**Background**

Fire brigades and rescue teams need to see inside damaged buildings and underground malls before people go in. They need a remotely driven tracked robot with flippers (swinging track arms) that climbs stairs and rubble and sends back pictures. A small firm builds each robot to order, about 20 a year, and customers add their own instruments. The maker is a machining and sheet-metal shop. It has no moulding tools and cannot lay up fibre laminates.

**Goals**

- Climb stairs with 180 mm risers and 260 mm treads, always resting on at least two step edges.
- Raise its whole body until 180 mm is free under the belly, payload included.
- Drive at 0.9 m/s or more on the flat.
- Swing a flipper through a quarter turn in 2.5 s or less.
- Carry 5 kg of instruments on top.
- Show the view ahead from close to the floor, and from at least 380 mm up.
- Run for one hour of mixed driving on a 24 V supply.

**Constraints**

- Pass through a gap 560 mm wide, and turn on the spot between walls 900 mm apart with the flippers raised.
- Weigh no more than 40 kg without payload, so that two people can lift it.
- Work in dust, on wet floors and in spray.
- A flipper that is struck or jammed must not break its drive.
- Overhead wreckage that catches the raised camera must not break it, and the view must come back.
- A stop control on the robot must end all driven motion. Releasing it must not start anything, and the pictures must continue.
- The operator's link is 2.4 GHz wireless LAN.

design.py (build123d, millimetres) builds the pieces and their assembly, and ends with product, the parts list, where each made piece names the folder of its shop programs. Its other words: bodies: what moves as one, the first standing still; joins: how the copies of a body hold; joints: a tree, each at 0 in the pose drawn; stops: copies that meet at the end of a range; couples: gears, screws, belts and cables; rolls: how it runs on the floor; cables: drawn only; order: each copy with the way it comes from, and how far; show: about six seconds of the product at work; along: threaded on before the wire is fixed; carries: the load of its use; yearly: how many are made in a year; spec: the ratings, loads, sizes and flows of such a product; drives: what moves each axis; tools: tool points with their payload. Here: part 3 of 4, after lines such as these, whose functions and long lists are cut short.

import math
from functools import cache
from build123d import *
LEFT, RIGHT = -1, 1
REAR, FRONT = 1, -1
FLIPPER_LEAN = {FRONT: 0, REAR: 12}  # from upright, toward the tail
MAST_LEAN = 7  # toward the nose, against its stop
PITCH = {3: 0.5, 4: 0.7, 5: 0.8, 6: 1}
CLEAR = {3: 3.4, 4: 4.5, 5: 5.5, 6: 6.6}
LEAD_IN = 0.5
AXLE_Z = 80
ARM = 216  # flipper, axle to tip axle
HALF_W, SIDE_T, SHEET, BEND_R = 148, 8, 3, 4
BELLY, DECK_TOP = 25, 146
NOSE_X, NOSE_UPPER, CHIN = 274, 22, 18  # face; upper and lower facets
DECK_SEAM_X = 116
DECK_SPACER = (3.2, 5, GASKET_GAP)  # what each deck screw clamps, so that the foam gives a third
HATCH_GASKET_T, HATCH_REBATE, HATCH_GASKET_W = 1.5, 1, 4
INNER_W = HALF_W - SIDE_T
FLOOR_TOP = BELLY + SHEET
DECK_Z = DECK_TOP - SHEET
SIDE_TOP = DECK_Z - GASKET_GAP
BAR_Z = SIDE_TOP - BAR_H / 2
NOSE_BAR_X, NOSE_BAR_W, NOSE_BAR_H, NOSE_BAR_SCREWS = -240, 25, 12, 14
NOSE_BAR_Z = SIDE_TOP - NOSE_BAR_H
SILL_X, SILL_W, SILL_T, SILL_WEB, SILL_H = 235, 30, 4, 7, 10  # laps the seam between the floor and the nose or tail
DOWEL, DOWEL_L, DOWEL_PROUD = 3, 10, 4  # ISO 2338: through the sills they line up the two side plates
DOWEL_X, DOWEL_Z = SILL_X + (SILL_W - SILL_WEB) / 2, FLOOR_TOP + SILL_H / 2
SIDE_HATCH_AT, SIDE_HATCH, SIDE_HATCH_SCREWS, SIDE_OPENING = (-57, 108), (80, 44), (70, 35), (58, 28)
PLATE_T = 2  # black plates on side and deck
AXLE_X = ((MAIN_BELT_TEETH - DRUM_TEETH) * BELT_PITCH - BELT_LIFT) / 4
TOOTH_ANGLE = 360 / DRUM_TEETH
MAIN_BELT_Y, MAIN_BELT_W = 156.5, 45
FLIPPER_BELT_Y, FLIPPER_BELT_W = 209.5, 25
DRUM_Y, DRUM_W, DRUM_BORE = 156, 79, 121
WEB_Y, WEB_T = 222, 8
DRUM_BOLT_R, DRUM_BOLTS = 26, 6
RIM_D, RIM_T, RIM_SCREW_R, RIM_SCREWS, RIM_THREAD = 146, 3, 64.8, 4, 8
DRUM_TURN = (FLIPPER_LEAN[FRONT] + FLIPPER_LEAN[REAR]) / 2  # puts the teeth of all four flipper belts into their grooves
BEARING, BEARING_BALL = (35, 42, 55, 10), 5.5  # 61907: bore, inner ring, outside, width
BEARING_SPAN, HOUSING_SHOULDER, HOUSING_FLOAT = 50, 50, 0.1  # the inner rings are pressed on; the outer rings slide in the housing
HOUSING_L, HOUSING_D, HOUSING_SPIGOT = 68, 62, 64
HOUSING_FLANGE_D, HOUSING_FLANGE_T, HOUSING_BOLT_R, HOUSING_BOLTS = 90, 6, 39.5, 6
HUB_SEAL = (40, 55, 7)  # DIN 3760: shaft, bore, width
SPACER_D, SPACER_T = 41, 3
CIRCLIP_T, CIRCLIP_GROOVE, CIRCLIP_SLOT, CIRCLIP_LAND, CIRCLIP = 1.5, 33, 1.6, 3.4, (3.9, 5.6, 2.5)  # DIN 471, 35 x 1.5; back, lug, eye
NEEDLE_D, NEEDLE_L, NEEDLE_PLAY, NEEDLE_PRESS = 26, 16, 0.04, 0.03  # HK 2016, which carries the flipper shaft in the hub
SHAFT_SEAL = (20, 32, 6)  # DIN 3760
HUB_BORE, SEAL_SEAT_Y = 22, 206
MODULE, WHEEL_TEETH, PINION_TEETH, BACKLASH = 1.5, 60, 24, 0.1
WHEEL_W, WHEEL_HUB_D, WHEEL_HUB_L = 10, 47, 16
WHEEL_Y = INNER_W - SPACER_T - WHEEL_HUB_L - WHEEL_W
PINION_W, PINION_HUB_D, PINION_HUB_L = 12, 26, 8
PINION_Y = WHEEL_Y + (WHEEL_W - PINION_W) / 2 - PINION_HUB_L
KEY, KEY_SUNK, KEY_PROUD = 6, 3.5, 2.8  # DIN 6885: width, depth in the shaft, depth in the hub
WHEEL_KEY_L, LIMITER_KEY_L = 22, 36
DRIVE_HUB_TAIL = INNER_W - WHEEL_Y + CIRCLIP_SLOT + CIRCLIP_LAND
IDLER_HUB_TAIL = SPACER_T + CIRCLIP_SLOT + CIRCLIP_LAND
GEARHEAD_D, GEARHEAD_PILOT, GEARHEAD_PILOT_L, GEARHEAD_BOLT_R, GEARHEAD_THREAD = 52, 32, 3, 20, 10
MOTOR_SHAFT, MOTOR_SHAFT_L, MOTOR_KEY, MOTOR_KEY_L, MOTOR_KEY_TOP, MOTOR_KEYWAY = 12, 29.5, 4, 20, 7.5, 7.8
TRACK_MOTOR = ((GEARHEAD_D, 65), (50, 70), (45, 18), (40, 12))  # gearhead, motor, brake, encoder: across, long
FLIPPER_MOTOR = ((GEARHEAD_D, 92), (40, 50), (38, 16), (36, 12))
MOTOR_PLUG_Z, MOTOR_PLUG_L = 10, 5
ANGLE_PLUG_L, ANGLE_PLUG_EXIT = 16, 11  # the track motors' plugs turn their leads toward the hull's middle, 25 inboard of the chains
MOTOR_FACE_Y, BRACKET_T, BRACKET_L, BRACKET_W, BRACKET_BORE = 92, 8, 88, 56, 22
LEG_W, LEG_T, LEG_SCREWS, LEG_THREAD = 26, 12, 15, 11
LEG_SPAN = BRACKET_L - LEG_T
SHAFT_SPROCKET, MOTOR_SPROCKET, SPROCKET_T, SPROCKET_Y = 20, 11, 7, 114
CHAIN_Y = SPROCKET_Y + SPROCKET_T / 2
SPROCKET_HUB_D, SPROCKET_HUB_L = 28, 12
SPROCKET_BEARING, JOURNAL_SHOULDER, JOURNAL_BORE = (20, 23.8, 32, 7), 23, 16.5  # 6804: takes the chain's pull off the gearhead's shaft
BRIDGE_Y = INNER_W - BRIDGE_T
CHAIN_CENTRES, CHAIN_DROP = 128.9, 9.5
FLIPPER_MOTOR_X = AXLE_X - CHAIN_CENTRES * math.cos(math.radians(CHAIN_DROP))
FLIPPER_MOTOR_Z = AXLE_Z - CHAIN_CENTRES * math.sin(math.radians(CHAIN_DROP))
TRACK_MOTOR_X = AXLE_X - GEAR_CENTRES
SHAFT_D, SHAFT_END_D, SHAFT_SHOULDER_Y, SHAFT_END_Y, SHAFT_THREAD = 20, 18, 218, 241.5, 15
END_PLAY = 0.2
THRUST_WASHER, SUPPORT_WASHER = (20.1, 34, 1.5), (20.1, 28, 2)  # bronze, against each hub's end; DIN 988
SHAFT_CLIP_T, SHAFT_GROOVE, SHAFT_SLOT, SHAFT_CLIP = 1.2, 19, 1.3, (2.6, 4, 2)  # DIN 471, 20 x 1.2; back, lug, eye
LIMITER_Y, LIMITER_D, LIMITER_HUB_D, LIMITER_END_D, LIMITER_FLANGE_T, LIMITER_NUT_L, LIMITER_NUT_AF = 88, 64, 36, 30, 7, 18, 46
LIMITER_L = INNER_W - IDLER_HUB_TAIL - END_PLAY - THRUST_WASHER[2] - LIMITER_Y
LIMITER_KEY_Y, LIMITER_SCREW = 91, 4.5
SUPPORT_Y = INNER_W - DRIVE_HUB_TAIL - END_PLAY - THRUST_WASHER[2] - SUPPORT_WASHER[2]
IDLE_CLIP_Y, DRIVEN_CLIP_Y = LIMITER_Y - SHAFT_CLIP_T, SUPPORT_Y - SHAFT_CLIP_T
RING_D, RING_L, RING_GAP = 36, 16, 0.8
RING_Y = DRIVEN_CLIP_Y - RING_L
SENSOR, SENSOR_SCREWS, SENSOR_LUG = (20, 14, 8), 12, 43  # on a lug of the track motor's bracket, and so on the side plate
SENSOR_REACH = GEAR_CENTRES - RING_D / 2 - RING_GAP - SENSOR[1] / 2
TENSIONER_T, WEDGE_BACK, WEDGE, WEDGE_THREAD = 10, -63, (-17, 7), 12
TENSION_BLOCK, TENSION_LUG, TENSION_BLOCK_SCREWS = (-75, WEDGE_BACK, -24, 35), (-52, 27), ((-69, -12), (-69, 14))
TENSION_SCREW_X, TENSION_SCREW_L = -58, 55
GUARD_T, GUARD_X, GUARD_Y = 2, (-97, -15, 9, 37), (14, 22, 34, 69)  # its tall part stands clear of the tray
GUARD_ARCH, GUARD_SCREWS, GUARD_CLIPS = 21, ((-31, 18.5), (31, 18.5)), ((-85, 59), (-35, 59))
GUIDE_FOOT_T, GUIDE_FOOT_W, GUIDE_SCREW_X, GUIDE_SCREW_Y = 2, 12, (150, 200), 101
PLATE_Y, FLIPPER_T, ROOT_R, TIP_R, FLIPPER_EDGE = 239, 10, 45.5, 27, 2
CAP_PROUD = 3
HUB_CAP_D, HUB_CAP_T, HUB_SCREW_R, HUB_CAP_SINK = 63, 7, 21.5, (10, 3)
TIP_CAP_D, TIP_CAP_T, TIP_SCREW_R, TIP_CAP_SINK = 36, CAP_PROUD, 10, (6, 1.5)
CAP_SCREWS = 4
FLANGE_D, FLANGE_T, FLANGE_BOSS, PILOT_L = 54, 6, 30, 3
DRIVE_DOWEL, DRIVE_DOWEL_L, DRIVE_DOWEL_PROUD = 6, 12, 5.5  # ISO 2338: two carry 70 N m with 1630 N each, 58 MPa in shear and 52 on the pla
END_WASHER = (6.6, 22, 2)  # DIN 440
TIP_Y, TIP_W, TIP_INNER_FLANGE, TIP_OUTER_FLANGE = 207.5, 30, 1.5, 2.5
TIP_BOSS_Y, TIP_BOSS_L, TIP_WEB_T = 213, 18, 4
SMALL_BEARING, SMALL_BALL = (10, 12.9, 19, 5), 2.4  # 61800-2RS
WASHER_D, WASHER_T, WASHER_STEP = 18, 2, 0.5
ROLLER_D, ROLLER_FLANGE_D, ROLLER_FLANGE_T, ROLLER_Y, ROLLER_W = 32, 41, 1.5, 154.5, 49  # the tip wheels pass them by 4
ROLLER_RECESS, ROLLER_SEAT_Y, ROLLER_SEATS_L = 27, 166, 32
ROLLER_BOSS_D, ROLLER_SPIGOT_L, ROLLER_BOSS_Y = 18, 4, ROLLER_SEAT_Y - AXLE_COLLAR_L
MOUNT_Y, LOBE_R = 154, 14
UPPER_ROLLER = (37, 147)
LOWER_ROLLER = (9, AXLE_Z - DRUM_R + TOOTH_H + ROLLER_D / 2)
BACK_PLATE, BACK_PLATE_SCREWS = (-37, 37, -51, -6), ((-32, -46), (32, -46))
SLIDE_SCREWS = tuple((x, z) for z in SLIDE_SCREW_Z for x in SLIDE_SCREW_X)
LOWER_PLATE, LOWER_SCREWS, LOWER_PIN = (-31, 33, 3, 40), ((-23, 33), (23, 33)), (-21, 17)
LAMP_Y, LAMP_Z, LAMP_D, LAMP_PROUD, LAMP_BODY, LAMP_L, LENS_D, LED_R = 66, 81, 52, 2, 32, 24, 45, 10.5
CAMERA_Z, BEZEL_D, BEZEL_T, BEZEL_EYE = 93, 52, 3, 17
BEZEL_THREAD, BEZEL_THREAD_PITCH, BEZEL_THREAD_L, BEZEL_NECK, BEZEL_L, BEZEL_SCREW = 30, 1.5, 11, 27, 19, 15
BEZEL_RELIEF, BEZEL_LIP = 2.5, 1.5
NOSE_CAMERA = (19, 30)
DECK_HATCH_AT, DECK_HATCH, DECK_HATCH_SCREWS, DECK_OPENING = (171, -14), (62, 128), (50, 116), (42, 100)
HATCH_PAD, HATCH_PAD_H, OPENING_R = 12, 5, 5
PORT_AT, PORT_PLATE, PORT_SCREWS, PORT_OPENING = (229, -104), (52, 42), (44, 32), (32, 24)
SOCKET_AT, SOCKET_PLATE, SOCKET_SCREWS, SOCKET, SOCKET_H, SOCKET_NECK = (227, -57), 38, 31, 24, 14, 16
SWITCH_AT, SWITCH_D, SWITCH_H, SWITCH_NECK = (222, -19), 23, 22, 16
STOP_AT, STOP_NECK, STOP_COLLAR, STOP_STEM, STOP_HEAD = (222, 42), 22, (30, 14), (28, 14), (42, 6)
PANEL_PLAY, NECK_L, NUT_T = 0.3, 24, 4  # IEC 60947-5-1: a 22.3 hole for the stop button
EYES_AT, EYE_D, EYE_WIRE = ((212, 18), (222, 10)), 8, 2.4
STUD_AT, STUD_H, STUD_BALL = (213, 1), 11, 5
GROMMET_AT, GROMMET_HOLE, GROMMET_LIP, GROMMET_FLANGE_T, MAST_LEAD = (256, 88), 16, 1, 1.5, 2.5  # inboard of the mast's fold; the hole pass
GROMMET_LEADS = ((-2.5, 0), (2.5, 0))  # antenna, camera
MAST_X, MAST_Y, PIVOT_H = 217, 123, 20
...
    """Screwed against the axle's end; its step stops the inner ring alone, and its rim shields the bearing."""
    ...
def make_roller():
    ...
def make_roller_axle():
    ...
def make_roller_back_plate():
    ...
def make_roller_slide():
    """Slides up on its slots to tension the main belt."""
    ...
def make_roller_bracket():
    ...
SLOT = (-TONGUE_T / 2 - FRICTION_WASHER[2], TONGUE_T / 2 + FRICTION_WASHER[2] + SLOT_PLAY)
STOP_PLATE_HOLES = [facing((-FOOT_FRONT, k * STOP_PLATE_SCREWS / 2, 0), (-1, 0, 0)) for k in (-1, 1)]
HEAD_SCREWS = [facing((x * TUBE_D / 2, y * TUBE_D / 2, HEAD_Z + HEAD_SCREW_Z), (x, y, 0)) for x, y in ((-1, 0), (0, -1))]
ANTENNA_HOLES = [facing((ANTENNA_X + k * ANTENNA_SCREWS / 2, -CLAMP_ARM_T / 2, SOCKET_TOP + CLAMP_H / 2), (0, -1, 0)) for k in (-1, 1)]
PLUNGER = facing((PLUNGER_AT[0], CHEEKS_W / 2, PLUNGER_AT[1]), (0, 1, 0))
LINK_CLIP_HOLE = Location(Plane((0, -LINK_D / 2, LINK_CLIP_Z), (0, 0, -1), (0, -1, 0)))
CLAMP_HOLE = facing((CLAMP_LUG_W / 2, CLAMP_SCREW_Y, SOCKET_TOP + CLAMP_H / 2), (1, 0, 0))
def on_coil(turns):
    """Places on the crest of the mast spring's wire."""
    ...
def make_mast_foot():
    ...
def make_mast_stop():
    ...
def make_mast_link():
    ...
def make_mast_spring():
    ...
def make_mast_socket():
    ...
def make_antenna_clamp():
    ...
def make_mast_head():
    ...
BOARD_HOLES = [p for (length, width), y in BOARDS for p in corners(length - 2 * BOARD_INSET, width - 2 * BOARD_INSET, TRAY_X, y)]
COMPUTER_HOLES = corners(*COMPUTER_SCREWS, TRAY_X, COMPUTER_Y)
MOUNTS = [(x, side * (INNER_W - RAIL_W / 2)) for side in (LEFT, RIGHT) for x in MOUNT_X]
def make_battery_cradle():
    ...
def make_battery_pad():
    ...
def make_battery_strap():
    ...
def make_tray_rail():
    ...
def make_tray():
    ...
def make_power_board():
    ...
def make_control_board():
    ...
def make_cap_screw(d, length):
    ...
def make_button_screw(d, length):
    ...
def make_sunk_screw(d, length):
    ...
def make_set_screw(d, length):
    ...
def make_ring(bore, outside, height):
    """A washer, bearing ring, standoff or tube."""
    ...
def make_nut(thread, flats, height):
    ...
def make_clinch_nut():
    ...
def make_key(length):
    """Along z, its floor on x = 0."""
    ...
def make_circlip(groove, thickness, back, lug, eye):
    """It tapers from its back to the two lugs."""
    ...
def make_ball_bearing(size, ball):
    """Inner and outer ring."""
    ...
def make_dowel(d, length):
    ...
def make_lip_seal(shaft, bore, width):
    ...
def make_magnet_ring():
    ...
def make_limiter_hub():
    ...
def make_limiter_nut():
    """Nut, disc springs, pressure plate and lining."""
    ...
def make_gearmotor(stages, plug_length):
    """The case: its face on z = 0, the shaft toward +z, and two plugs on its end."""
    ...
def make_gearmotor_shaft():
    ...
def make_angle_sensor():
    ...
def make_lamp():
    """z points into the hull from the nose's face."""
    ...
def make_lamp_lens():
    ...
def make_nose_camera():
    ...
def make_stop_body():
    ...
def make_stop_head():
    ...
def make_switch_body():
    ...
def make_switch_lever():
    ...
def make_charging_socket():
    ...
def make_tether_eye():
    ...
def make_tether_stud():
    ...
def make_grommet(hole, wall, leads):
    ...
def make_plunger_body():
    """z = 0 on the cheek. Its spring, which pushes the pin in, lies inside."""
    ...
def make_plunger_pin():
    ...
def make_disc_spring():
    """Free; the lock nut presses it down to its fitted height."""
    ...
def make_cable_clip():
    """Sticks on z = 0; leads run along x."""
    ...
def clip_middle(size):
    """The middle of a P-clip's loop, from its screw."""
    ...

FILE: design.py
def make_p_clip(size):
    """Screwed down on z = 0; leads run along x."""
    middle, (width, height) = clip_middle(size), size
    with BuildPart() as clip:
        with BuildSketch(Plane.YZ):
            panel(P_CLIP_TAB[0], middle.Y, 0, 2 * P_CLIP_T)
            with Locations((middle.Y, middle.Z)):
                RectangleRounded(width + 2 * P_CLIP_T, height + 2 * P_CLIP_T, height / 2 + P_CLIP_T - 0.1)
                RectangleRounded(width, height, height / 2 - 0.1, mode=Mode.SUBTRACT)
        extrude(amount=P_CLIP_L / 2, both=True)
        Hole(CLEAR[3] / 2)
    return clip.part


def make_cable_tie(core, lead):
    """Round a core along z, and a lead on its +x side."""
    wheels = [(0, 0, core / 2), ((core + lead) / 2, 0, lead / 2)]
    with BuildPart() as tie:
        extrude(Face(loop(wheels, TIE_T), [loop(wheels)]), amount=TIE_W / 2, dir=(0, 0, 1), both=True)
        with Locations((0, (core + TIE_T + TIE_HEAD) / 2)):
            Box(TIE_HEAD, TIE_HEAD, TIE_HEAD)
    return tie.part


def make_antenna():
    with BuildPart() as antenna:
        with BuildSketch(Plane.XY.offset(SOCKET_TOP)):
            with Locations((ANTENNA_X, (CLAMP_ARM_T + ANTENNA[1]) / 2)):
                RectangleRounded(*ANTENNA[:2], 1.5)
        extrude(amount=ANTENNA[2])
        with Locations(ANTENNA_HOLES):
            Hole(1.5)
    return antenna.part

MAST_CAMERA_PLACE = Pos(MAST_CAMERA_AT[0], 0, MAST_CAMERA_AT[1]) * Rot(0, -MAST_CAMERA_TILT, 0)
SWIVEL_SEAT = Pos(-SWIVEL_X, 0, HEAD_T - HEAD_H - HEAD_Z) * MAST_CAMERA_PLACE * Pos(0, 0, MAST_CAMERA[2] / 2)


def make_mast_camera():
    with BuildPart() as camera:
        Box(*MAST_CAMERA)
        fillet(camera.edges().filter_by(Axis.X), 3)
        with Locations(facing((-MAST_CAMERA[0] / 2, 0, -4), (-1, 0, 0))):
            CounterBoreHole(3, 6, 1, 3)
        with Locations((0, 0, MAST_CAMERA[2] / 2)):
            Hole(2, SWIVEL_STUD + 2)
    return camera.part


def make_camera_swivel():
    """Ball foot, which hangs under z = 0."""
    drop = -SWIVEL_SEAT.position.Z
    with BuildPart() as swivel:
        revolve(steps(-drop, (6, -2), (14, 0)))
        with Locations((0, 0, 2 - drop)):
            Sphere(4)
        with Locations(facing((0, 0, -SWIVEL_CLAMP_Z), (-1, 0, 0))):
            add(revolve(steps(0, *SWIVEL_CLAMP), mode=Mode.PRIVATE))
        split(bisect_by=Plane(SWIVEL_SEAT))
        with BuildSketch():
            SlotCenterPoint((SWIVEL_SCREW_X[1] / 2, 0), (SWIVEL_SCREW_X[1], 0), SWIVEL_BOSS[0])
        extrude(amount=-2)
        with Locations((SWIVEL_SCREW_X[1], 0, -SWIVEL_BOSS[1])):
            Cylinder(SWIVEL_BOSS[0] / 2 - 0.5, SWIVEL_BOSS[1], align=ON_FLOOR)
        with Locations([(x, 0) for x in SWIVEL_SCREW_X]):
            Hole(1.5, SWIVEL_THREAD)
        with Locations(SWIVEL_SEAT * Pos(0, 0, -SWIVEL_STUD)):
            Cylinder(2, SWIVEL_STUD + 1, align=ON_FLOOR)
    return swivel.part


def make_battery():
    with BuildPart() as battery:
        Box(*BATTERY, align=ON_FLOOR)
        fillet(battery.edges(), BEND_R + 1)
        with Locations((BATTERY_PLUG[0], -BATTERY[1] / 2, BATTERY_PLUG[1])):
            Box(8, 12, 16)
    return battery.part


def make_strap_post():
    with BuildPart() as post:
        Cylinder(POST_D / 2, POST_H, align=ON_FLOOR)
        with Locations((0, 0, 0), (0, 0, POST_H)):
            Hole(1.5, POST_THREAD)
    return post.part


def make_unit(size, holes, plugs):
    """A cased electronic unit, with M3 threads below and sockets on top."""
    with BuildPart() as unit:
        Box(*size, align=ON_FLOOR)
        chamfer(unit.edges().filter_by(Axis.Z), 2)
        with Locations(holes):
            Hole(1.5, UNIT_THREAD)
        with Locations([(x, y, size[2]) for x, y in plugs]):
            Box(PLUG, PLUG + 3, PLUG_H, align=ON_FLOOR)
    return unit.part


def make_computer():
    with BuildPart() as computer:
        Box(*COMPUTER, align=ON_FLOOR)
        with Locations((0, 0, COMPUTER[2])):
            with GridLocations(6, 0, 10, 1):
                Box(3, COMPUTER[1], 8, mode=Mode.SUBTRACT)
        with Locations(corners(*COMPUTER_SCREWS)):
            Hole(1.5, UNIT_THREAD)
        with Locations([(-COMPUTER[0] / 2, y, COMPUTER[2] / 2) for y in COMPUTER_PLUG_Y]):
            Box(PLUG_H, PLUG + 3, PLUG)
    return computer.part


def make_rubber_mount():
    """A stud below, a tapped insert above."""
    with BuildPart() as mount:
        revolve(steps(-MOUNT_THREAD, (4, 0), (MOUNT_D, MOUNT_H)))
        with Locations((0, 0, MOUNT_H)):
            Hole(2, MOUNT_THREAD - 1)
    return mount.part


# ======== Places ========
# Corners 1 and 2 drive the tracks; corners 3 and 4 idle, and have the flipper chains.
CORNERS = [(REAR, LEFT), (FRONT, RIGHT), (REAR, RIGHT), (FRONT, LEFT)]
DRIVEN, IDLE = CORNERS[:2], CORNERS[2:]
SIDES = (LEFT, RIGHT)
INWARD = Rot(180, 0, 0)


def fixed(y, where=CORNERS):
    return [outward(side, end * AXLE_X, y, AXLE_Z) for end, side in where]


def turning(y, where=CORNERS):
    return [outward(side, end * AXLE_X, y, AXLE_Z, DRUM_TURN) for end, side in where]


def arms(y, where=CORNERS):
    return [outward(side, end * AXLE_X, y, AXLE_Z, FLIPPER_LEAN[end]) * Rot(0, 0, 90) for end, side in where]


def tips(y):
    return [arm * Pos(ARM, 0, 0) for arm in arms(y)]


def track_motors(y):
    return [outward(side, end * TRACK_MOTOR_X, y, AXLE_Z) for end, side in DRIVEN]


def pinions(y):
    return [motor * Rot(0, 0, (180 - side * DRUM_TURN * WHEEL_TEETH) / PINION_TEETH) for motor, (_, side) in zip(track_motors(y), DRIVEN)]


def flipper_motors(y):
    return [outward(side, end * FLIPPER_MOTOR_X, y, FLIPPER_MOTOR_Z) for end, side in IDLE]


def chained(places):
    return [place * Rot(0, 0, -CHAIN_DROP) for place in places]


def beside(at, y):
    return [outward(side, at[0], y, at[1]) for side in SIDES]


def rollers(y):
    return beside(UPPER_ROLLER, y) + beside(LOWER_ROLLER, y)


def on(places, spots):
    """Each spot on each place."""
    return [place * (spot if isinstance(spot, Location) else Pos(*spot)) for place in places for spot in spots]


def radial(radius, z, turn=0.0):
    return [facing(polar(radius, turn) + Vector(0, 0, z), polar(1, turn))]


def through_nose(y, z):
    return Pos(-NOSE_X, y, z) * Rot(0, 90, 180)


LAMPS, BEZEL = [through_nose(side * LAMP_Y, LAMP_Z) for side in SIDES], through_nose(0, CAMERA_Z)
FOOT = Pos(MAST_X, MAST_Y, DECK_TOP + PIVOT_H)
MAST = FOOT * Rot(0, -MAST_LEAN, 0)
PIVOT = FOOT * Rot(-90, 0, 0)
BATTERY_PLACE = Pos(BATTERY_X, 0, FLOOR_TOP + SHEET + PAD_GAP)
GUARDS, TENSIONERS = flipper_motors(MOTOR_FACE_Y + BRACKET_T), flipper_motors(INNER_W - TENSIONER_T)
MOTOR_CLIPS = on(flipper_motors(MOTOR_FACE_Y)[:1], BRACKET_CLIP_HOLES[:1]) + on(flipper_motors(MOTOR_FACE_Y)[1:], BRACKET_CLIP_HOLES)  # the tray covers the rear bracket's second hole
MAST_CLIPS = [MAST * LINK_CLIP_HOLE, *on(on(GUARDS[:1], GUARD_CLIPS), [Rot(0, 180, 0)])]
SENSORS = on(track_motors(MOTOR_FACE_Y - SENSOR[2]), [Rot(0, 0, 90)])
CAP_Y = PLATE_Y + FLIPPER_T + CAP_PROUD
WASHER_M4, WASHER_M5 = (4.3, 9, 0.8), (5.3, 10, 1)  # ISO 7089

if __name__ == "__main__":
    hub_inner, hub_outer = make_ball_bearing(BEARING, BEARING_BALL)
    hub_bearings = on(turning(INNER_W), [(0, 0, 0), (0, 0, BEARING_SPAN)])
    small_inner, small_outer = make_ball_bearing(SMALL_BEARING, SMALL_BALL)
    width = SMALL_BEARING[3]
    tip_bearings = on(tips(TIP_BOSS_Y), [(0, 0, 0), (0, 0, TIP_BOSS_L - width)])
    roller_bearings = on(rollers(ROLLER_SEAT_Y), [(0, 0, 0), (0, 0, ROLLER_SEATS_L - width)])
    bore, race, seat, width = SPROCKET_BEARING
    sprocket_inner, sprocket_outer = make_ring(bore, race, width), make_ring(race + 0.1, seat, width)
    hub_tails = turning(INNER_W - DRIVE_HUB_TAIL, DRIVEN) + turning(INNER_W - IDLER_HUB_TAIL, IDLE)
    rim_places = on(turning(0), [Pos(0, 0, DRUM_Y) * Rot(0, 0, TOOTH_ANGLE / 2) * INWARD, Pos(0, 0, DRUM_Y + DRUM_W) * Rot(0, 0, TOOTH_ANGLE / 2)])
    brackets = on(track_motors(MOTOR_FACE_Y), [Rot(0, 0, 90)]) + flipper_motors(MOTOR_FACE_Y)
    legs = corners(LEG_SPAN, LEG_SCREWS)
    belt_places = [outward(end, end * AXLE_X, FLIPPER_BELT_Y if side == end else -FLIPPER_BELT_Y - FLIPPER_BELT_W, AXLE_Z, FLIPPER_LEAN[end]) * Rot(0, 0, 90) for end, side in CORNERS]
    washers = on(tips(TIP_BOSS_Y - END_PLAY), [INWARD]) + rollers(ROLLER_SEAT_Y + ROLLER_SEATS_L + END_PLAY)
    below = lambda spots, z=BELLY: [facing((x, y, z), (0, 0, -1)) for x, y in spots]
    above = lambda spots, z: [Pos(x, y, z) for x, y in spots]
    laid = lambda places, piece: [place * piece for place in places]
    mast_stop = FOOT * Location(Plane((-FOOT_FRONT, 0, 0), (0, -1, 0), (-1, 0, 0)))
    driver = make_unit(DRIVER, [(k * DRIVER_SCREWS / 2, 0) for k in (-1, 1)], [(x, 0) for x in DRIVER_PLUG_X])
    module = make_unit(MODULE_BOX, [(k * MODULE_SCREWS / 2, 0) for k in (-1, 1)], [(x, 0) for x in MODULE_PLUG_X])
    gearmotor_shaft = make_gearmotor_shaft()

    assembly = Compound(children=[
        Pos(0, 0, BELLY) * make_floor(),  # Floor-1
        outward(LEFT, 0, INNER_W, 0) * make_left_side_plate(),  # Left side plate-1
        outward(RIGHT, 0, INNER_W, 0) * make_right_side_plate(),  # Right side plate-1
        *laid(FLOOR_SCREWS, make_sunk_screw(3, 10)),  # Floor screw
        *laid([Pos(end * SILL_X, 0, FLOOR_TOP) * Rot(0, 0, 90 - 90 * end) for end in (REAR, FRONT)], make_sill()),  # Sill
        *laid([screw for row in (0, 1) for end in (REAR, FRONT) for screw in ON_SILL(end, row)], make_sunk_screw(3, 8)),  # Sill screw
        *laid([outward(side, end * DOWEL_X, INNER_W + DOWEL_PROUD - DOWEL_L, DOWEL_Z) for end in (REAR, FRONT) for side in SIDES], make_dowel(DOWEL, DOWEL_L)),  # Dowel
        Pos(NOSE_BAR_X, 0, NOSE_BAR_Z) * make_nose_bar(),  # Nose bar-1
        Pos(DECK_SEAM_X, 0, BAR_Z) * make_cross_bar(),  # Cross bar-1
        *laid([outward(side, x, HALF_W, z) for side in SIDES for x, z in BAR_END_SCREWS], make_sunk_screw(3, 16)),  # Cross bar screw
        Location() * make_nose(),  # Nose-1
        *laid(NOSE_SCREWS + NOSE_FLANGE_SCREWS, make_sunk_screw(3, 10)),  # Nose screw
        Location() * make_tail(),  # Tail-1
        *laid(TAIL_SCREWS, make_sunk_screw(3, 10)),  # Tail screw
        Pos(0, 0, SIDE_TOP) * make_deck_gasket(),  # Deck gasket-1
        *laid(on(FRONT_DECK_SCREWS + REAR_DECK_SCREWS, [(0, 0, SIDE_TOP - DECK_TOP)]), make_ring(*DECK_SPACER)),  # Deck spacer
        Pos(0, 0, DECK_Z) * make_front_deck(),  # Front deck-1
        Pos(0, 0, DECK_Z) * make_rear_deck(),  # Rear deck-1
        *laid(FRONT_DECK_SCREWS + REAR_SEAM_SCREWS, make_sunk_screw(3, 10)),  # Deck screw
        *laid(REAR_EDGE_SCREWS, make_button_screw(3, 12)),  # Rear deck screw
        beside(SIDE_HATCH_AT, HALF_W - HATCH_REBATE)[0] * make_side_hatch_gasket(),  # Side hatch gasket-1
        beside(SIDE_HATCH_AT, HALF_W)[0] * make_side_hatch(),  # Side hatch-1
        *laid(on(beside(SIDE_HATCH_AT, HALF_W + PLATE_T)[:1], corners(*SIDE_HATCH_SCREWS)), make_cap_screw(3, 8)),  # Side hatch screw

        *laid(fixed(INNER_W), make_hub_housing()),  # Hub housing
        *laid(on(fixed(HALF_W + HOUSING_FLANGE_T), ring_of(HOUSING_BOLT_R, HOUSING_BOLTS)), make_cap_screw(4, 14)),  # Housing screw
        *laid(hub_bearings, hub_outer),  # Hub bearing outer ring
        *laid(hub_bearings, hub_inner),  # Hub bearing inner ring
        *laid(turning(INNER_W + BEARING[3]), make_bearing_spacer()),  # Bearing spacer
        *laid(fixed(INNER_W + HOUSING_L - HUB_SEAL[2]), make_lip_seal(*HUB_SEAL)),  # Hub seal
        *laid(turning(INNER_W, DRIVEN), make_drive_hub()),  # Drive hub
        *laid(turning(INNER_W, IDLE), make_idler_hub()),  # Idler hub
        *laid(turning(SEAL_SEAT_Y - NEEDLE_L) + on(hub_tails[2:], [(0, 0, LEAD_IN)]), make_ring(SHAFT_D + NEEDLE_PLAY, NEEDLE_D, NEEDLE_L)),  # Needle bearing
        *laid(turning(SEAL_SEAT_Y), make_lip_seal(*SHAFT_SEAL)),  # Shaft seal
        *laid(turning(INNER_W - SPACER_T), make_hub_spacer()),  # Hub spacer
        *laid(on(hub_tails, [(0, 0, CIRCLIP_LAND + CIRCLIP_SLOT - CIRCLIP_T)]), make_circlip(CIRCLIP_GROOVE, CIRCLIP_T, *CIRCLIP)),  # Hub circlip
        *laid(on(turning(WHEEL_Y + (WHEEL_W + WHEEL_HUB_L) / 2, DRIVEN), [(BEARING[0] / 2 - KEY_SUNK, 0, 0)]), make_key(WHEEL_KEY_L)),  # Gear key
        *laid(turning(WHEEL_Y, DRIVEN), make_track_gear()),  # Track gear
        *laid(turning(DRUM_Y), make_drum()),  # Drum
        *laid(on(turning(WEB_Y + WEB_T), ring_of(DRUM_BOLT_R, DRUM_BOLTS, 180 / DRUM_BOLTS)), make_sunk_screw(5, 16)),  # Drum screw
        *laid(rim_places, make_rim()),  # Rim
        *laid(on(rim_places, ring_of(RIM_SCREW_R, RIM_SCREWS, z=RIM_T)), make_sunk_screw(3, 10)),  # Rim screw
        *laid([outward(LEFT, 0, y, AXLE_Z) for y in (MAIN_BELT_Y, -MAIN_BELT_Y - MAIN_BELT_W)], make_main_belt()),  # Main belt

        *laid(brackets[:2], make_motor_bracket()),  # Motor bracket
        *laid(brackets[2:], make_flipper_bracket()),  # Flipper bracket
        *laid(flipper_motors(BRIDGE_Y), make_bearing_bridge()),  # Bearing bridge
        *laid(flipper_motors(BRIDGE_Y), sprocket_outer),  # Sprocket bearing outer ring
        *laid(flipper_motors(BRIDGE_Y), sprocket_inner),  # Sprocket bearing inner ring
        *laid(on(on(brackets[:2], [(0, 0, HALF_W - MOTOR_FACE_Y)]), legs), make_sunk_screw(5, 16)),  # Track bracket screw
        *laid(on(flipper_motors(HALF_W), legs), make_ring(*WASHER_M5)),  # Flipper bracket washer
        *laid(on(flipper_motors(HALF_W + WASHER_M5[2]), legs), make_cap_screw(5, 25)),  # Flipper bracket screw
        *laid(track_motors(MOTOR_FACE_Y), make_gearmotor(TRACK_MOTOR, ANGLE_PLUG_L)),  # Track gearmotor
        *laid(pinions(MOTOR_FACE_Y), gearmotor_shaft),  # Track gearmotor shaft
        *laid(flipper_motors(MOTOR_FACE_Y), make_gearmotor(FLIPPER_MOTOR, MOTOR_PLUG_L)),  # Flipper gearmotor
        *laid(chained(flipper_motors(MOTOR_FACE_Y)), gearmotor_shaft),  # Flipper gearmotor shaft
        *laid(on(on(brackets, [(0, 0, BRACKET_T)]), GEARHEAD_HOLES), make_cap_screw(5, 16)),  # Gearmotor screw
        *laid(pinions(PINION_Y), make_track_pinion()),  # Track pinion
        *laid(chained(flipper_motors(SPROCKET_Y - SPROCKET_HUB_L)), make_motor_sprocket()),  # Motor sprocket
        *laid(on(pinions(PINION_Y + PINION_HUB_L / 2) + chained(flipper_motors(SPROCKET_Y - SPROCKET_HUB_L / 2)), radial(MOTOR_KEY_TOP + 5, 0)), make_set_screw(3, 5)),  # Motor set screw
        *laid(chained(fixed(CHAIN_Y, IDLE)), make_chain()),  # Chain
        *laid(TENSIONERS, make_tension_block()),  # Tension block
        *laid(on(flipper_motors(HALF_W), TENSION_BLOCK_SCREWS), make_sunk_screw(5, 16)),  # Tension block screw
        *laid(TENSIONERS, make_tension_wedge()),  # Tension wedge
        *laid(on(TENSIONERS, [tension_hole(TENSION_BLOCK[3])]), make_cap_screw(5, TENSION_SCREW_L)),  # Tension screw
        *laid(GUARDS, make_chain_guard()),  # Chain guard
        *laid(on(on(GUARDS, [(0, 0, GUARD_T)]), GUARD_SCREWS), make_button_screw(3, 8)),  # Guard screw
        *laid([Pos(0, 0, FLOOR_TOP) * Rot(0, 0, 90 - 90 * end) for end in (REAR, FRONT)], make_chain_guide()),  # Chain guide
        *laid(below(GUIDE_FEET), make_sunk_screw(3, 10)),  # Guide screw
        *laid(above(GUIDE_FEET, FLOOR_TOP + GUIDE_FOOT_T), make_nut(3, 5.5, 4)),  # Guide nut

        *laid(arms(0, IDLE), make_flipper_shaft()),  # Flipper shaft
        *laid(on(arms(LIMITER_KEY_Y + LIMITER_KEY_L / 2, IDLE), [(SHAFT_D / 2 - KEY_SUNK, 0, 0)]), make_key(LIMITER_KEY_L)),  # Limiter key
        *laid(arms(LIMITER_Y, IDLE), make_limiter_hub()),  # Limiter hub
        *laid(chained(fixed(SPROCKET_Y, IDLE)), make_shaft_sprocket()),  # Shaft sprocket
        *laid(arms(SPROCKET_Y - LIMITER_NUT_L, IDLE), make_limiter_nut()),  # Limiter nut
        *laid(on(arms(LIMITER_Y, IDLE), radial(SHAFT_D / 2 + 8, LIMITER_SCREW, 180)), make_set_screw(5, 8)),  # Limiter set screw
        *laid(arms(DRIVEN_CLIP_Y, DRIVEN) + arms(IDLE_CLIP_Y, IDLE), make_circlip(SHAFT_GROOVE, SHAFT_CLIP_T, *SHAFT_CLIP)),  # Shaft circlip
        *laid(arms(SUPPORT_Y, DRIVEN), make_ring(*SUPPORT_WASHER)),  # Support washer
        *laid(arms(SUPPORT_Y + SUPPORT_WASHER[2], DRIVEN) + arms(LIMITER_Y + LIMITER_L, IDLE), make_ring(*THRUST_WASHER)),  # Thrust washer
        *laid(arms(RING_Y, DRIVEN), make_magnet_ring()),  # Magnet ring
        *laid(on(arms(RING_Y, DRIVEN), radial(SHAFT_D / 2 + 6, RING_L / 2)), make_set_screw(4, 6)),  # Magnet ring set screw
        *laid(on(SENSORS, [(0, -SENSOR_REACH)]), make_angle_sensor()),  # Angle sensor
        *laid(on(on(SENSORS, SENSOR_HOLES), [INWARD]), make_cap_screw(3, 14)),  # Sensor screw

        *laid(arms(SHAFT_SHOULDER_Y), make_flipper_flange()),  # Flipper flange
        *laid(on(arms(PLATE_Y + DRIVE_DOWEL_PROUD - DRIVE_DOWEL_L), DRIVE_DOWELS), make_dowel(DRIVE_DOWEL, DRIVE_DOWEL_L)),  # Drive dowel
        *laid(arms(PLATE_Y + PILOT_L), make_ring(*END_WASHER)),  # End washer
        *laid(arms(PLATE_Y + PILOT_L + END_WASHER[2]), make_button_screw(6, 16)),  # End screw
        *laid(arms(PLATE_Y), make_flipper_plate()),  # Flipper plate
        *laid(arms(CAP_Y - HUB_CAP_T), make_hub_cap()),  # Hub cap
        *laid(on(arms(CAP_Y - HUB_CAP_SINK[1]), HUB_CAP_HOLES), make_button_screw(5, 16)),  # Hub cap screw
        *laid(tips(CAP_Y - TIP_CAP_T), make_tip_cap()),  # Tip cap
        *laid(on(tips(CAP_Y - TIP_CAP_SINK[1]), TIP_CAP_HOLES), make_button_screw(3, 16)),  # Tip cap screw
        *laid(tips(TIP_BOSS_Y), make_tip_axle()),  # Tip axle
        *laid(on(arms(PLATE_Y), [DRAW_HOLE]), make_sunk_screw(3, 30)),  # Draw screw
        *laid(tips(TIP_Y), make_tip_wheel()),  # Tip wheel
        *laid(tip_bearings + roller_bearings, small_outer),  # Wheel bearing outer ring
        *laid(tip_bearings + roller_bearings, small_inner),  # Wheel bearing inner ring
        *laid(washers, make_bearing_washer()),  # Bearing washer
        *laid(on(washers[:4], [(0, 0, WASHER_T)]), make_button_screw(6, 12)),  # Tip wheel screw
        *laid(belt_places, make_flipper_belt()),  # Flipper belt

        *laid(beside(UPPER_ROLLER, HALF_W), make_roller_back_plate()),  # Roller back plate
        *laid(on(beside(UPPER_ROLLER, HALF_W + PLATE_T), BACK_PLATE_SCREWS), make_button_screw(3, 8)),  # Back plate screw
        *laid(beside(UPPER_ROLLER, HALF_W + PLATE_T), make_roller_slide()),  # Roller slide
        *laid(on(beside(UPPER_ROLLER, MOUNT_Y), SLIDE_SCREWS), make_ring(*WASHER_M4)),  # Slide washer
        *laid(on(beside(UPPER_ROLLER, MOUNT_Y + WASHER_M4[2]), SLIDE_SCREWS), make_cap_screw(4, 14)),  # Slide screw
        *laid(beside(LOWER_ROLLER, HALF_W), make_roller_bracket()),  # Roller bracket
        *laid(on(beside(LOWER_ROLLER, MOUNT_Y), LOWER_SCREWS), make_cap_screw(5, 14)),  # Roller bracket screw
        *laid(on(beside(LOWER_ROLLER, MOUNT_Y), [LOWER_PIN]), make_button_screw(3, 12)),  # Roller bracket pin screw
        *laid(rollers(ROLLER_BOSS_Y), make_roller_axle()),  # Roller axle
        *laid(rollers(ROLLER_Y), make_roller()),  # Roller
        *laid(on(washers[4:], [(0, 0, WASHER_T)]), make_button_screw(6, 50)),  # Roller screw

        *laid(LAMPS, make_lamp()),  # Lamp
        *laid(LAMPS, make_lamp_lens()),  # Lamp lens
        *laid(on(LAMPS, [(0, 0, SHEET)]), make_nut(LAMP_BODY, LAMP_BODY + 6, NUT_T)),  # Lamp nut
        BEZEL * make_camera_bezel(),  # Camera bezel-1
        BEZEL * Pos(0, 0, SHEET) * make_nut(BEZEL_THREAD, BEZEL_THREAD + 6, NUT_T),  # Bezel nut-1
        BEZEL * Pos(0, 0, BEZEL_LIP - BEZEL_T) * make_nose_camera(),  # Nose camera-1
        BEZEL * radial(NOSE_CAMERA[0] / 2 + 4, BEZEL_SCREW)[0] * make_set_screw(3, 4),  # Camera set screw-1

        Pos(*DECK_HATCH_AT, DECK_TOP) * make_deck_hatch_gasket(),  # Deck hatch gasket-1
        Pos(*DECK_HATCH_AT, DECK_TOP) * make_deck_hatch(),  # Deck hatch-1
        *laid(above(DECK_PLATE_SCREWS[0], DECK_TOP + HATCH_PAD_H), make_button_screw(3, 8)),  # Deck hatch screw
        Pos(*PORT_AT, DECK_TOP) * make_port_plate(),  # Port plate-1
        Pos(*SOCKET_AT, DECK_TOP) * make_socket_plate(),  # Socket plate-1
        *laid(above(DECK_PLATE_SCREWS[1], DECK_TOP + PLATE_T), make_button_screw(3, 6)),  # Plate screw
        Pos(*SOCKET_AT, DECK_TOP + PLATE_T) * make_charging_socket(),  # Charging socket-1
        Pos(*SWITCH_AT, DECK_TOP) * make_switch_body(),  # Main switch-1
        Pos(*SWITCH_AT, DECK_TOP + SWITCH_H) * make_switch_lever(),  # Main switch lever-1

        *laid([Pos(*SOCKET_AT, DECK_TOP - NUT_T), Pos(*SWITCH_AT, DECK_Z - NUT_T)], make_nut(SWITCH_NECK, SWITCH_NECK + 4, NUT_T)),  # Panel nut
        Pos(*STOP_AT, DECK_TOP) * make_stop_body(),  # Stop button-1
        Pos(*STOP_AT, DECK_TOP + STOP_COLLAR[1]) * make_stop_head(),  # Stop button head-1
        Pos(*STOP_AT, DECK_Z - NUT_T) * make_nut(STOP_NECK, STOP_NECK + 5, NUT_T),  # Stop button nut-1
        *laid(on(above(EYES_AT, DECK_TOP), [Rot(0, 0, -45)]), make_tether_eye()),  # Tether eye
        Pos(*STUD_AT, DECK_TOP) * make_tether_stud(),  # Tether stud-1
        Pos(*GROMMET_AT, DECK_Z) * make_grommet(GROMMET_HOLE, SHEET, GROMMET_LEADS),  # Grommet-1

        *laid(below(FOOT_HOLES, DECK_Z), make_clinch_nut()),  # Clinch nut
        FOOT * make_mast_foot(),  # Mast foot-1
        *laid(above(FOOT_HOLES, DECK_TOP + FOOT_BASE_T), make_button_screw(4, 10)),  # Mast foot screw
        mast_stop * make_mast_stop(),  # Mast stop-1
        *laid(on(on([FOOT], STOP_PLATE_HOLES), [(0, 0, STOP_PLATE_T)]), make_cap_screw(3, 6)),  # Mast stop screw
        *laid(on([PIVOT], [(0, 0, SLOT[0]), (0, 0, TONGUE_T / 2)]), make_ring(*FRICTION_WASHER)),  # Friction washer
        PIVOT * Pos(0, 0, -SLOT[0]) * make_ring(*PIVOT_SLEEVE),  # Pivot sleeve-1
        PIVOT * Pos(0, 0, PIVOT_SLEEVE[2] - SLOT[0]) * make_disc_spring(),  # Disc spring-1
        PIVOT * INWARD * Pos(0, 0, CHEEKS_W / 2) * make_cap_screw(6, 40),  # Pivot screw-1
        PIVOT * Pos(0, 0, PIVOT_SLEEVE[2] - SLOT[0] + DISC_FITTED) * make_nut(6, 10, 7),  # Pivot nut-1
        FOOT * PLUNGER * make_plunger_body(),  # Index plunger-1
        FOOT * PLUNGER * make_plunger_pin(),  # Index plunger pin-1
        MAST * make_mast_link(),  # Mast link-1
        MAST * Pos(0, 0, SPRING_Z) * Rot(0, 0, SPRING_START) * make_mast_spring(),  # Mast spring-1
        MAST * make_mast_socket(),  # Mast socket-1
        *laid(on(on([MAST], on_coil(LINK_SCREW_TURNS + SOCKET_SCREW_TURNS) + HEAD_SCREWS), [(0, 0, 4)]), make_button_screw(3, 4)),  # Mast screw
        MAST * Pos(0, 0, SOCKET_TOP) * make_ring(TUBE_BORE, TUBE_D, TUBE_L),  # Mast tube-1
        MAST * make_antenna_clamp(),  # Antenna clamp-1
        *laid(on([MAST], [CLAMP_HOLE]), make_cap_screw(3, 14)),  # Clamp screw
        MAST * make_antenna(),  # Antenna-1
        *laid(on([MAST], ANTENNA_HOLES), make_button_screw(3, 12)),  # Antenna screw
        MAST * make_mast_head(),  # Mast head-1
        MAST * facing((HEAD_W / 2 - HEAD_T, 0, HEAD_Z + HEAD_CABLE_Z), (1, 0, 0)) * make_grommet(HEAD_HOLE, HEAD_T, [(0, 0)]),  # Head grommet-1
        MAST * Pos(SWIVEL_X, 0, HEAD_Z + HEAD_H - HEAD_T) * make_camera_swivel(),  # Camera swivel-1
        *laid(on([MAST], [(SWIVEL_X + x, 0, HEAD_Z + HEAD_H) for x in SWIVEL_SCREW_X]), make_sunk_screw(3, 10)),  # Swivel screw
        MAST * MAST_CAMERA_PLACE * make_mast_camera(),  # Mast camera-1

        Pos(BATTERY_X, 0, FLOOR_TOP) * make_battery_cradle(),  # Battery cradle-1
        *laid(below(CRADLE_FEET), make_sunk_screw(3, 6)),  # Foot screw
        Pos(BATTERY_X, 0, FLOOR_TOP + SHEET) * make_battery_pad(),  # Battery pad-1
        BATTERY_PLACE * make_battery(),  # Battery-1
        *laid(above(STRAP_FEET, FLOOR_TOP), make_strap_post()),  # Strap post
        Pos(BATTERY_X, 0, FLOOR_TOP + POST_H) * Rot(0, 0, 90) * make_battery_strap(),  # Battery strap-1
        *laid(above(STRAP_FEET, FLOOR_TOP + POST_H + STRAP_T), make_button_screw(3, 8)),  # Strap screw
        *laid([Pos(DRIVER_X, y, FLOOR_TOP) for y in DRIVER_Y], driver),  # Motor driver
        Pos(RADIO_X, MODULE_Y, FLOOR_TOP) * module,  # Radio-1
        Pos(VIDEO_X, MODULE_Y, FLOOR_TOP) * module,  # Video encoder-1
        Pos(*CONTACTOR_AT, FLOOR_TOP) * make_unit(CONTACTOR, CONTACTOR_HOLES, [(x, 0) for x in CONTACTOR_PLUG_X]),  # Contactor-1
        Pos(CHOPPER_X, 0, FLOOR_TOP) * make_unit(CHOPPER, CHOPPER_HOLES, [(0, 0)]),  # Brake chopper-1
        *laid(below(UNIT_FEET), make_sunk_screw(3, 8)),  # Unit screw
        *laid([Pos(0, side * (INNER_W - RAIL_W / 2), RAIL_Z[0]) for side in SIDES], make_tray_rail()),  # Tray rail
        *laid([outward(side, x, HALF_W, RAIL_SCREW_Z) for side in SIDES for x in RAIL_SCREW_X], make_cap_screw(4, 16)),  # Rail screw
        *laid(above(MOUNTS, RAIL_Z[1]), make_rubber_mount()),  # Rubber mount
        Pos(0, 0, TRAY_Z) * make_tray(),  # Tray-1
        *laid(above(MOUNTS, TRAY_Z + TRAY_T), make_button_screw(4, 6)),  # Tray screw
        *laid(above(BOARD_HOLES, TRAY_Z), make_ring(3, STANDOFF_D, STANDOFF_H)),  # Standoff
        Pos(TRAY_X, POWER_BOARD_Y, BOARD_Z) * make_power_board(),  # Power board-1
        Pos(TRAY_X, CONTROL_BOARD_Y, BOARD_Z) * make_control_board(),  # Control board-1
        *laid(above(BOARD_HOLES, BOARD_Z + BOARD_T) + below(COMPUTER_HOLES, TRAY_Z), make_button_screw(3, 6)),  # Board screw
        Pos(TRAY_X, COMPUTER_Y, TRAY_Z + TRAY_T) * make_computer(),  # Computer-1

        outward(RIGHT, WALL_CLIP_X, INNER_W, WALL_CLIP_Z) * INWARD * make_cable_clip(),  # Cable clip-1
        *laid(MOTOR_CLIPS, make_p_clip(MOTOR_CLIP)),  # Motor lead clip
        *laid(MAST_CLIPS, make_p_clip(MAST_CLIP)),  # Mast lead clip
        *laid(on(MOTOR_CLIPS + MAST_CLIPS, [(0, 0, 2 * P_CLIP_T)]), make_button_screw(3, 5)),  # Clip screw
        *laid([track_motors(y)[1] * Rot(0, 0, 90) for y in MOTOR_TIE_Y], make_cable_tie(TRACK_MOTOR[1][0], LEAD)),  # Motor tie
        track_motors(GEARHEAD_TIE_Y)[1] * Rot(0, 0, 90) * make_cable_tie(GEARHEAD_D, LEAD),  # Gearhead tie-1
        *laid(on([MAST * Rot(0, 0, MAST_LEAD_TURN)], [(0, 0, z) for z in MAST_TIE_Z]), make_cable_tie(TUBE_D, MAST_LEAD)),  # Mast tie
        MAST * Rot(0, 0, SOCKET_LEAD_TURN) * Pos(0, 0, SOCKET_TIE_Z) * make_cable_tie(LINK_D, 2 * MAST_LEAD),  # Socket tie-1
    ])


# ======== Product ========
BLUE, BLACK, BRIGHT, DARK_STEEL, STAINLESS = "#1f78ea paint", "#141416 anodised aluminium", "aluminium", "blackened steel", "stainless steel"
BAR_ALLOY, SHEET_ALLOY, STEEL = "aluminium 6061-T6", "aluminium 5052-H32", "steel C45"
CARBON = BAR_ALLOY
UP, DOWN = [0, 0, 1], [0, 0, -1]


def made(material, finish, *names, **more):
    return {name: {"folder": name.lower().replace(" ", "_"), "material": material, "finish": finish, **more} for name in names}


def stock(finish, parts):
    return {name: {"bought": part, "finish": finish} for name, part in parts.items()}


def bought(part, material, finish, grams, *threads):
    return {"bought": part, "material": material, "finish": finish, "grams": grams, **({"threads": list(threads)} if threads else {})}


def thread(d, start, end, male=False, pitch=None):
    return {"male": male, "d": d, "pitch": pitch or PITCH[d], "from": list(start), "to": list(end)}


def axial(d, start, end, male=False, pitch=None, at=(0, 0)):
    return thread(d, (*at, start), (*at, end), male, pitch)


def copies(name, *numbers):
    return [f"{name}-{k}" for k in numbers]


def batch(name, per, *groups):
    """The copies of these groups of per copies each."""
    return [f"{name}-{(k - 1) * per + i + 1}" for k in groups for i in range(per)]


def put(names, way, travel):
    return {"put": [names] if isinstance(names, str) else names, "from": [round(v, 4) for v in way], "travel": travel}


def first(name):
    return {"put": [name]}


def group(name, *steps):
    return {"group": name, "steps": list(steps)}


def way(place, local=(0, 0, 1)):
    return list((place * Pos(*local)).position - place.position)


def across(side):
    return [0, side, 0]


def bearing(kind, k):
    return [f"{kind} bearing outer ring-{k}", f"{kind} bearing inner ring-{k}"]


def hub_name(k):
    return f"Drive hub-{k}" if k <= 2 else f"Idler hub-{k - 2}"


def needles(k):
    return copies("Needle bearing", k, *([k + 2] if k > 2 else []))


def hub_steps(k):
    """No load goes through the balls: the spacer backs the outer bearing while the hub is pressed in, and the inner bearing is pressed by its inner ring."""
    out, inward = across(CORNERS[k - 1][1]), across(-CORNERS[k - 1][1])
    return [
        group(f"sleeve {k}", first(hub_name(k)), *(put(name, side, 45) for name, side in zip(needles(k), (out, inward)))),
        group(
            f"hub {k}", first(f"Hub housing-{k}"), put(bearing("Hub", 2 * k), out, 25), put(f"Hub seal-{k}", out, 12), put(f"Bearing spacer-{k}", inward, 55),
            put(f"@sleeve {k}", out, 110), put(bearing("Hub", 2 * k - 1), inward, 50),
        ),
        put(f"@hub {k}", out, 50),
        put(batch("Housing screw", HOUSING_BOLTS, k), out, 90),
        put(f"Hub spacer-{k}", inward, 40),
        *([put(f"Gear key-{k}", way(turning(0)[k - 1], (1, 0, 0)), 10), put(f"Track gear-{k}", inward, 40)] if k <= 2 else []),
        put(f"Hub circlip-{k}", inward, 10),
    ]


def shaft_steps(e):
    """Limiter, ring and washers stop on the circlips. The shaft then goes into its idler hub, before the hull is closed."""
    chain_side = IDLE[e - 1][1]
    out, back, key_way = across(chain_side), across(-chain_side), way(arms(0, IDLE)[e - 1], (1, 0, 0))
    return [
        group(f"limiter {e}", first(f"Limiter hub-{e}"), put(f"Shaft sprocket-{e}", back, 40), put(f"Limiter nut-{e}", back, 30)),
        group(
            f"shaft {e}", first(f"Flipper shaft-{e}"), put(f"Shaft circlip-{e + 2}", out, 160), put(f"Limiter key-{e}", key_way, 10), put(f"@limiter {e}", out, 160),
            put(f"Limiter set screw-{e}", [-v for v in key_way], 12), put(f"Thrust washer-{e + 2}", out, 120),
            put(f"Magnet ring-{e}", back, 160), put(f"Shaft circlip-{e}", back, 150), put(f"Magnet ring set screw-{e}", key_way, 12), put(f"Support washer-{e}", back, 150), put(f"Thrust washer-{e}", back, 150),
        ),
        put(f"@shaft {e}", back, 150),
    ]


def motor_steps(e):
    """The two gearmotors at one end of the hull. The sprocket stands on its hub while its bearing is pressed on, so that no fitting load goes through the gearhead."""
    end, side = DRIVEN[e - 1]
    away = across(-side)
    guard = [(f"Chain guard-{e}", UP), (batch("Guard screw", len(GUARD_SCREWS), e), away)]
    kinds = (
        ("Track", e, side, f"Motor bracket-{e}", f"Track pinion-{e}", pinions(0)[e - 1], [(f"Angle sensor-{e}", away), (batch("Sensor screw", 2, e), away)]),
        ("Flipper", e + 2, -side, f"Flipper bracket-{e}", f"@sprocket {e}", chained(flipper_motors(0))[e - 1], [*guard, (f"Bearing bridge-{e}", away)]),
    )
    steps_ = [group(f"sprocket {e}", first(f"Motor sprocket-{e}"), put(bearing("Sprocket", e), away, 20))]
    for kind, k, toward, bracket, wheel, place, more in kinds:
        steps_ += [
            group(
                f"motor {k}", {"put": [f"{kind} gearmotor-{e}", f"{kind} gearmotor shaft-{e}"]}, put(bracket, across(toward), 40), put(batch("Gearmotor screw", 4, k), across(toward), 60),
                put(wheel, across(toward), 50), put(f"Motor set screw-{k}", way(place, (1, 0, 0)), 8), *(put(part, come, 20) for part, come in more),
            ),
            {"put": [f"@motor {k}"], "path": [[-6 * end, 0, 0], [0, 0, 130]]} if kind == "Track" else put(f"@motor {k}", UP, 130),
        ]
    return steps_ + [
        put(batch("Track bracket screw", 4, e), across(side), 25), put(batch("Flipper bracket washer", 4, e), across(-side), 10), put(batch("Flipper bracket screw", 4, e), across(-side), 30),
        group(f"tensioner {e}", first(f"Tension block-{e}"), put(f"Tension wedge-{e}", [-end, 0, 0], 20), put(f"Tension screw-{e}", UP, 60)),
        {"put": [f"@tensioner {e}"], "path": [[9 * end, 0, 0], [0, 0, 130]]}, put(batch("Tension block screw", len(TENSION_BLOCK_SCREWS), e), across(-side), 25),
        {"put": [f"Chain-{e}"], "in_place": "threaded"},  # laid round its sprockets open, and closed with a joining link that isn't drawn
    ]


def wheel_group(name, wheel, k, out):
    inward = [-v for v in out]
    return group(name, first(wheel), put(bearing("Wheel", 2 * k - 1), inward, 20), put(bearing("Wheel", 2 * k), out, 20))


def drum_steps(k):
    out, inward = across(CORNERS[k - 1][1]), across(-CORNERS[k - 1][1])
    return [
        put(f"Shaft seal-{k}", out, 40),
        group(f"drum {k}", first(f"Drum-{k}"), put(f"Rim-{2 * k - 1}", inward, 10), put(batch("Rim screw", RIM_SCREWS, 2 * k - 1), inward, 15)),
        put(f"@drum {k}", out, 100),
        put(batch("Drum screw", DRUM_BOLTS, k), out, 30),
    ]


def track_steps(s):
    """Rollers and main belt of side 1 (left) or 2 (right)."""
    out = across(SIDES[s - 1])
    steps_ = [
        put(f"Roller back plate-{s}", out, 10), put(batch("Back plate screw", 2, s), out, 15), put(f"Roller slide-{s}", out, 10), put(batch("Slide washer", 4, s), out, 20), put(batch("Slide screw", 4, s), out, 30),
        put(f"Roller bracket-{s}", out, 10), put(batch("Roller bracket screw", 2, s) + copies("Roller bracket pin screw", s), out, 30),
    ]
    for k in (s, s + 2):
        steps_ += [put(f"Roller axle-{k}", out, 20), wheel_group(f"roller {k}", f"Roller-{k}", k + 4, out), put(f"@roller {k}", out, 50), put(f"Bearing washer-{k + 4}", out, 12), put(f"Roller screw-{k}", out, 60)]
    return steps_ + [{"put": [f"Main belt-{s}"], "in_place": "wound"}]  # it is endless, and slides over the drums while the upper roller is off


def flipper_steps(k):
    out, inward = across(CORNERS[k - 1][1]), across(-CORNERS[k - 1][1])
    return [
        put(f"Rim-{2 * k}", out, 15), put(batch("Rim screw", RIM_SCREWS, 2 * k), out, 15),
        group(f"flange {k}", first(f"Flipper flange-{k}"), put(batch("Drive dowel", len(DRIVE_DOWELS), k), out, 15)),
        put(f"@flange {k}", out, 30), put(f"End washer-{k}", out, 10), put(f"End screw-{k}", out, 20),
        put(f"Flipper plate-{k}", out, 15), put(f"Hub cap-{k}", out, 12), put(batch("Hub cap screw", CAP_SCREWS, k), out, 25),
        wheel_group(f"tip wheel {k}", f"Tip wheel-{k}", k, out),
        group(f"tip {k}", first(f"Tip axle-{k}"), put(f"@tip wheel {k}", inward, 35), put(f"Bearing washer-{k}", inward, 12), put(f"Tip wheel screw-{k}", inward, 20)),
        put(f"@tip {k}", inward, 12),
        {"put": [f"Flipper belt-{k}"], "in_place": "wound"},  # it is endless: it hangs slack on the drum, and the tip wheel is hooked into it before its axle enters the slot's inner end
        put(f"Tip cap-{k}", out, 10), put(f"Draw screw-{k}", way(arms(0)[k - 1], (1, 0, 0)), 35), put(batch("Tip cap screw", CAP_SCREWS, k), out, 25),
    ]


def mast_steps():
    up, down, aft = way(MAST), way(MAST, (0, 0, -1)), way(MAST, (1, 0, 0))
    screw_ways = [way(MAST * spot) for spot in on_coil(LINK_SCREW_TURNS + SOCKET_SCREW_TURNS) + HEAD_SCREWS]
    screws = lambda *numbers: [put(f"Mast screw-{k}", screw_ways[k - 1], 8) for k in numbers]
    return [
        group("camera", first("Mast camera-1"), put("Camera swivel-1", way(MAST * MAST_CAMERA_PLACE), 10)),
        group("head", first("Mast head-1"), put("Head grommet-1", aft, 10), put("@camera", way(MAST, (-1, 0, 0)), 45), put(copies("Swivel screw", 1, 2), up, 15)),
        group(
            "mast", first("Mast link-1"), put("Mast spring-1", up, 25), *screws(1, 2), put("Mast socket-1", up, 30), *screws(3, 4, 5, 6), put("Mast tube-1", up, 30), put("Antenna clamp-1", up, 170),
            put("Clamp screw-1", aft, 20), put("Antenna-1", across(RIGHT), 15), put(copies("Antenna screw", 1, 2), across(LEFT), 15), put("@head", up, 20), *screws(7, 8),
            {"put": [*copies("Mast tie", 1, 2), "Socket tie-1"], "in_place": "tied"}, put("Mast lead clip-1", across(LEFT), 10), put("Clip screw-4", across(LEFT), 10),
        ),
        put("Mast foot-1", UP, 10), put(batch("Mast foot screw", 4, 1), UP, 40), put("Mast stop-1", [-1, 0, 0], 15), put(copies("Mast stop screw", 1, 2), [-1, 0, 0], 15),
        put(copies("Friction washer", 1, 2), UP, 25), put("@mast", up, 35), put("Pivot screw-1", across(LEFT), 45),
        put("Pivot sleeve-1", across(RIGHT), 22), put("Disc spring-1", across(RIGHT), 12), put("Pivot nut-1", across(RIGHT), 12),
        put(["Index plunger-1", "Index plunger pin-1"], across(RIGHT), 25),
    ]


def hinge(name, on_body, at, axis=(0, -1, 0), **more):
    return {"name": name, "type": "hinge", "on": on_body, "moves": name, "at": list(at), "axis": list(axis), **more}


DRUMS = ["left track", "right track", "right idler", "left idler"]
FLIPPERS, PINIONS, SPROCKETS = ["rear flippers", "front flippers"], ["left pinion", "right pinion"], ["rear sprocket", "front sprocket"]
TIPS = ["rear left tip", "front right tip", "rear right tip", "front left tip"]
ROLLERS = ["upper left roller", "upper right roller", "lower left roller", "lower right roller"]
FOUR, TWO = (1, 2, 3, 4), (1, 2)
HUB_BEARING, WHEEL_BEARING = "ball bearing 61907-2RS, 35 x 55 x 10", "ball bearing 61800-2RS (6800-2RS), 10 x 19 x 5, stainless, with two contact seals"
TRACK_GEARMOTOR = "brushless DC motor 24 V 200 W 5300 rpm, geared 15:1, with spring brake, encoder and angled plugs"
FLIPPER_GEARMOTOR = "brushless DC motor 24 V 90 W 4400 rpm, geared 319:1, 30 N m, 45 N m peak, with spring brake and encoder"
LIMITER, INDEX_PLUNGER = "friction torque limiter, bore 20, set to 70 N m", "spring-loaded indexing plunger M6, pin 4, stroke 5"
LAMP, STOP, SWITCH = "LED lamp 12 V 3 W, M32 x 1.5", "emergency stop button 22 mm, latching, two normally closed contacts, 24 V 3 A", "sealed toggle switch 24 V 10 A, M16 x 1"
GEARHEAD_THREADS = [axial(5, 0, -GEARHEAD_THREAD, at=tuple(hole.position)[:2]) for hole in GEARHEAD_HOLES]
UNIT_THREADS = lambda spots: [axial(3, 0, UNIT_THREAD, at=spot) for spot in spots]
MODULE_THREADS = UNIT_THREADS([(k * MODULE_SCREWS / 2, 0) for k in (-1, 1)])
SET_THREAD = lambda d, outside, z, side=1: thread(d, (side * outside / 2, 0, z), (side * SHAFT_D / 2, 0, z))

PIECES = {
    **made(BAR_ALLOY, BLUE, "Left side plate", "Right side plate", "Drum"),
    **made(SHEET_ALLOY, BLUE, "Floor", "Nose", "Tail", "Front deck", "Rear deck"),
    **made(SHEET_ALLOY, BLACK, "Side hatch", "Port plate", "Socket plate", "Rim", "Roller back plate", "Mast stop"),
    **made(BAR_ALLOY, BLACK, "Deck hatch", "Tip wheel", "Roller", "Roller slide", "Roller bracket", "Mast foot", "Mast link", "Mast socket", "Antenna clamp", "Mast head", "Hub housing"),
    **made(BAR_ALLOY, BLACK, "Camera bezel", threads=[axial(BEZEL_THREAD, BEZEL_RELIEF, BEZEL_THREAD_L, True, BEZEL_THREAD_PITCH)]),
    **made(BAR_ALLOY, BRIGHT, "Nose bar", "Cross bar", "Sill", "Motor bracket", "Flipper bracket", "Bearing bridge", "Tension block", "Bearing spacer", "Hub cap", "Tip cap", "Tray rail"),
    **made(SHEET_ALLOY, BRIGHT, "Battery cradle", "Battery strap", "Tray", "Chain guard"),
    **made("PA12", "white plastic", "Chain guide"),
    **made("aluminium 7075-T6", "#5a5d60 anodised aluminium", "Drive hub", "Idler hub"),
    **made(STEEL, DARK_STEEL, "Hub spacer", "Track gear", "Track pinion", "Shaft sprocket", "Tension wedge"),
    **made("alloy steel 42CrMo4", DARK_STEEL, "Motor sprocket"),
    **made(STEEL, "zinc steel", "Flipper flange"),
    **made("alloy steel 42CrMo4", "zinc steel", "Tip axle", "Roller axle"),
    **made("hardened shaft steel", DARK_STEEL, "Flipper shaft"),
    **made("stainless steel 303", STAINLESS, "Bearing washer"),
    **made("stainless spring steel 301", STAINLESS, "Mast spring"),
    **made(CARBON, BLACK, "Flipper plate"),
    **made("foam", "black foam", "Deck gasket", "Side hatch gasket", "Deck hatch gasket", "Battery pad"),
    **made("FR4", "green plastic", "Power board", "Control board"),
    **stock(BLUE, {
        "Floor screw": "ISO10642 M3x10", "Sill screw": "ISO10642 M3x8", "Nose screw": "ISO10642 M3x10", "Tail screw": "ISO10642 M3x10", "Deck screw": "ISO10642 M3x10", "Cross bar screw": "ISO10642 M3x16",
        "Track bracket screw": "ISO10642 M5x16", "Tension block screw": "ISO10642 M5x16",
    }),
    **stock(DARK_STEEL, {
        "Rim screw": "ISO10642 M3x10", "Swivel screw": "ISO10642 M3x10", "Drum screw": "ISO10642 M5x16", "Gearmotor screw": "ISO4762 M5x16", "Motor set screw": "ISO4026 M3x5", "Limiter set screw": "ISO4026 M5x8",
        "Draw screw": "ISO10642 M3x30", "Dowel": "ISO2338 3x10", "Drive dowel": "ISO2338 6x12", "Clip screw": "ISO7380 M3x5", "Magnet ring set screw": "ISO4026 M4x6", "Camera set screw": "ISO4026 M3x4",
    }),
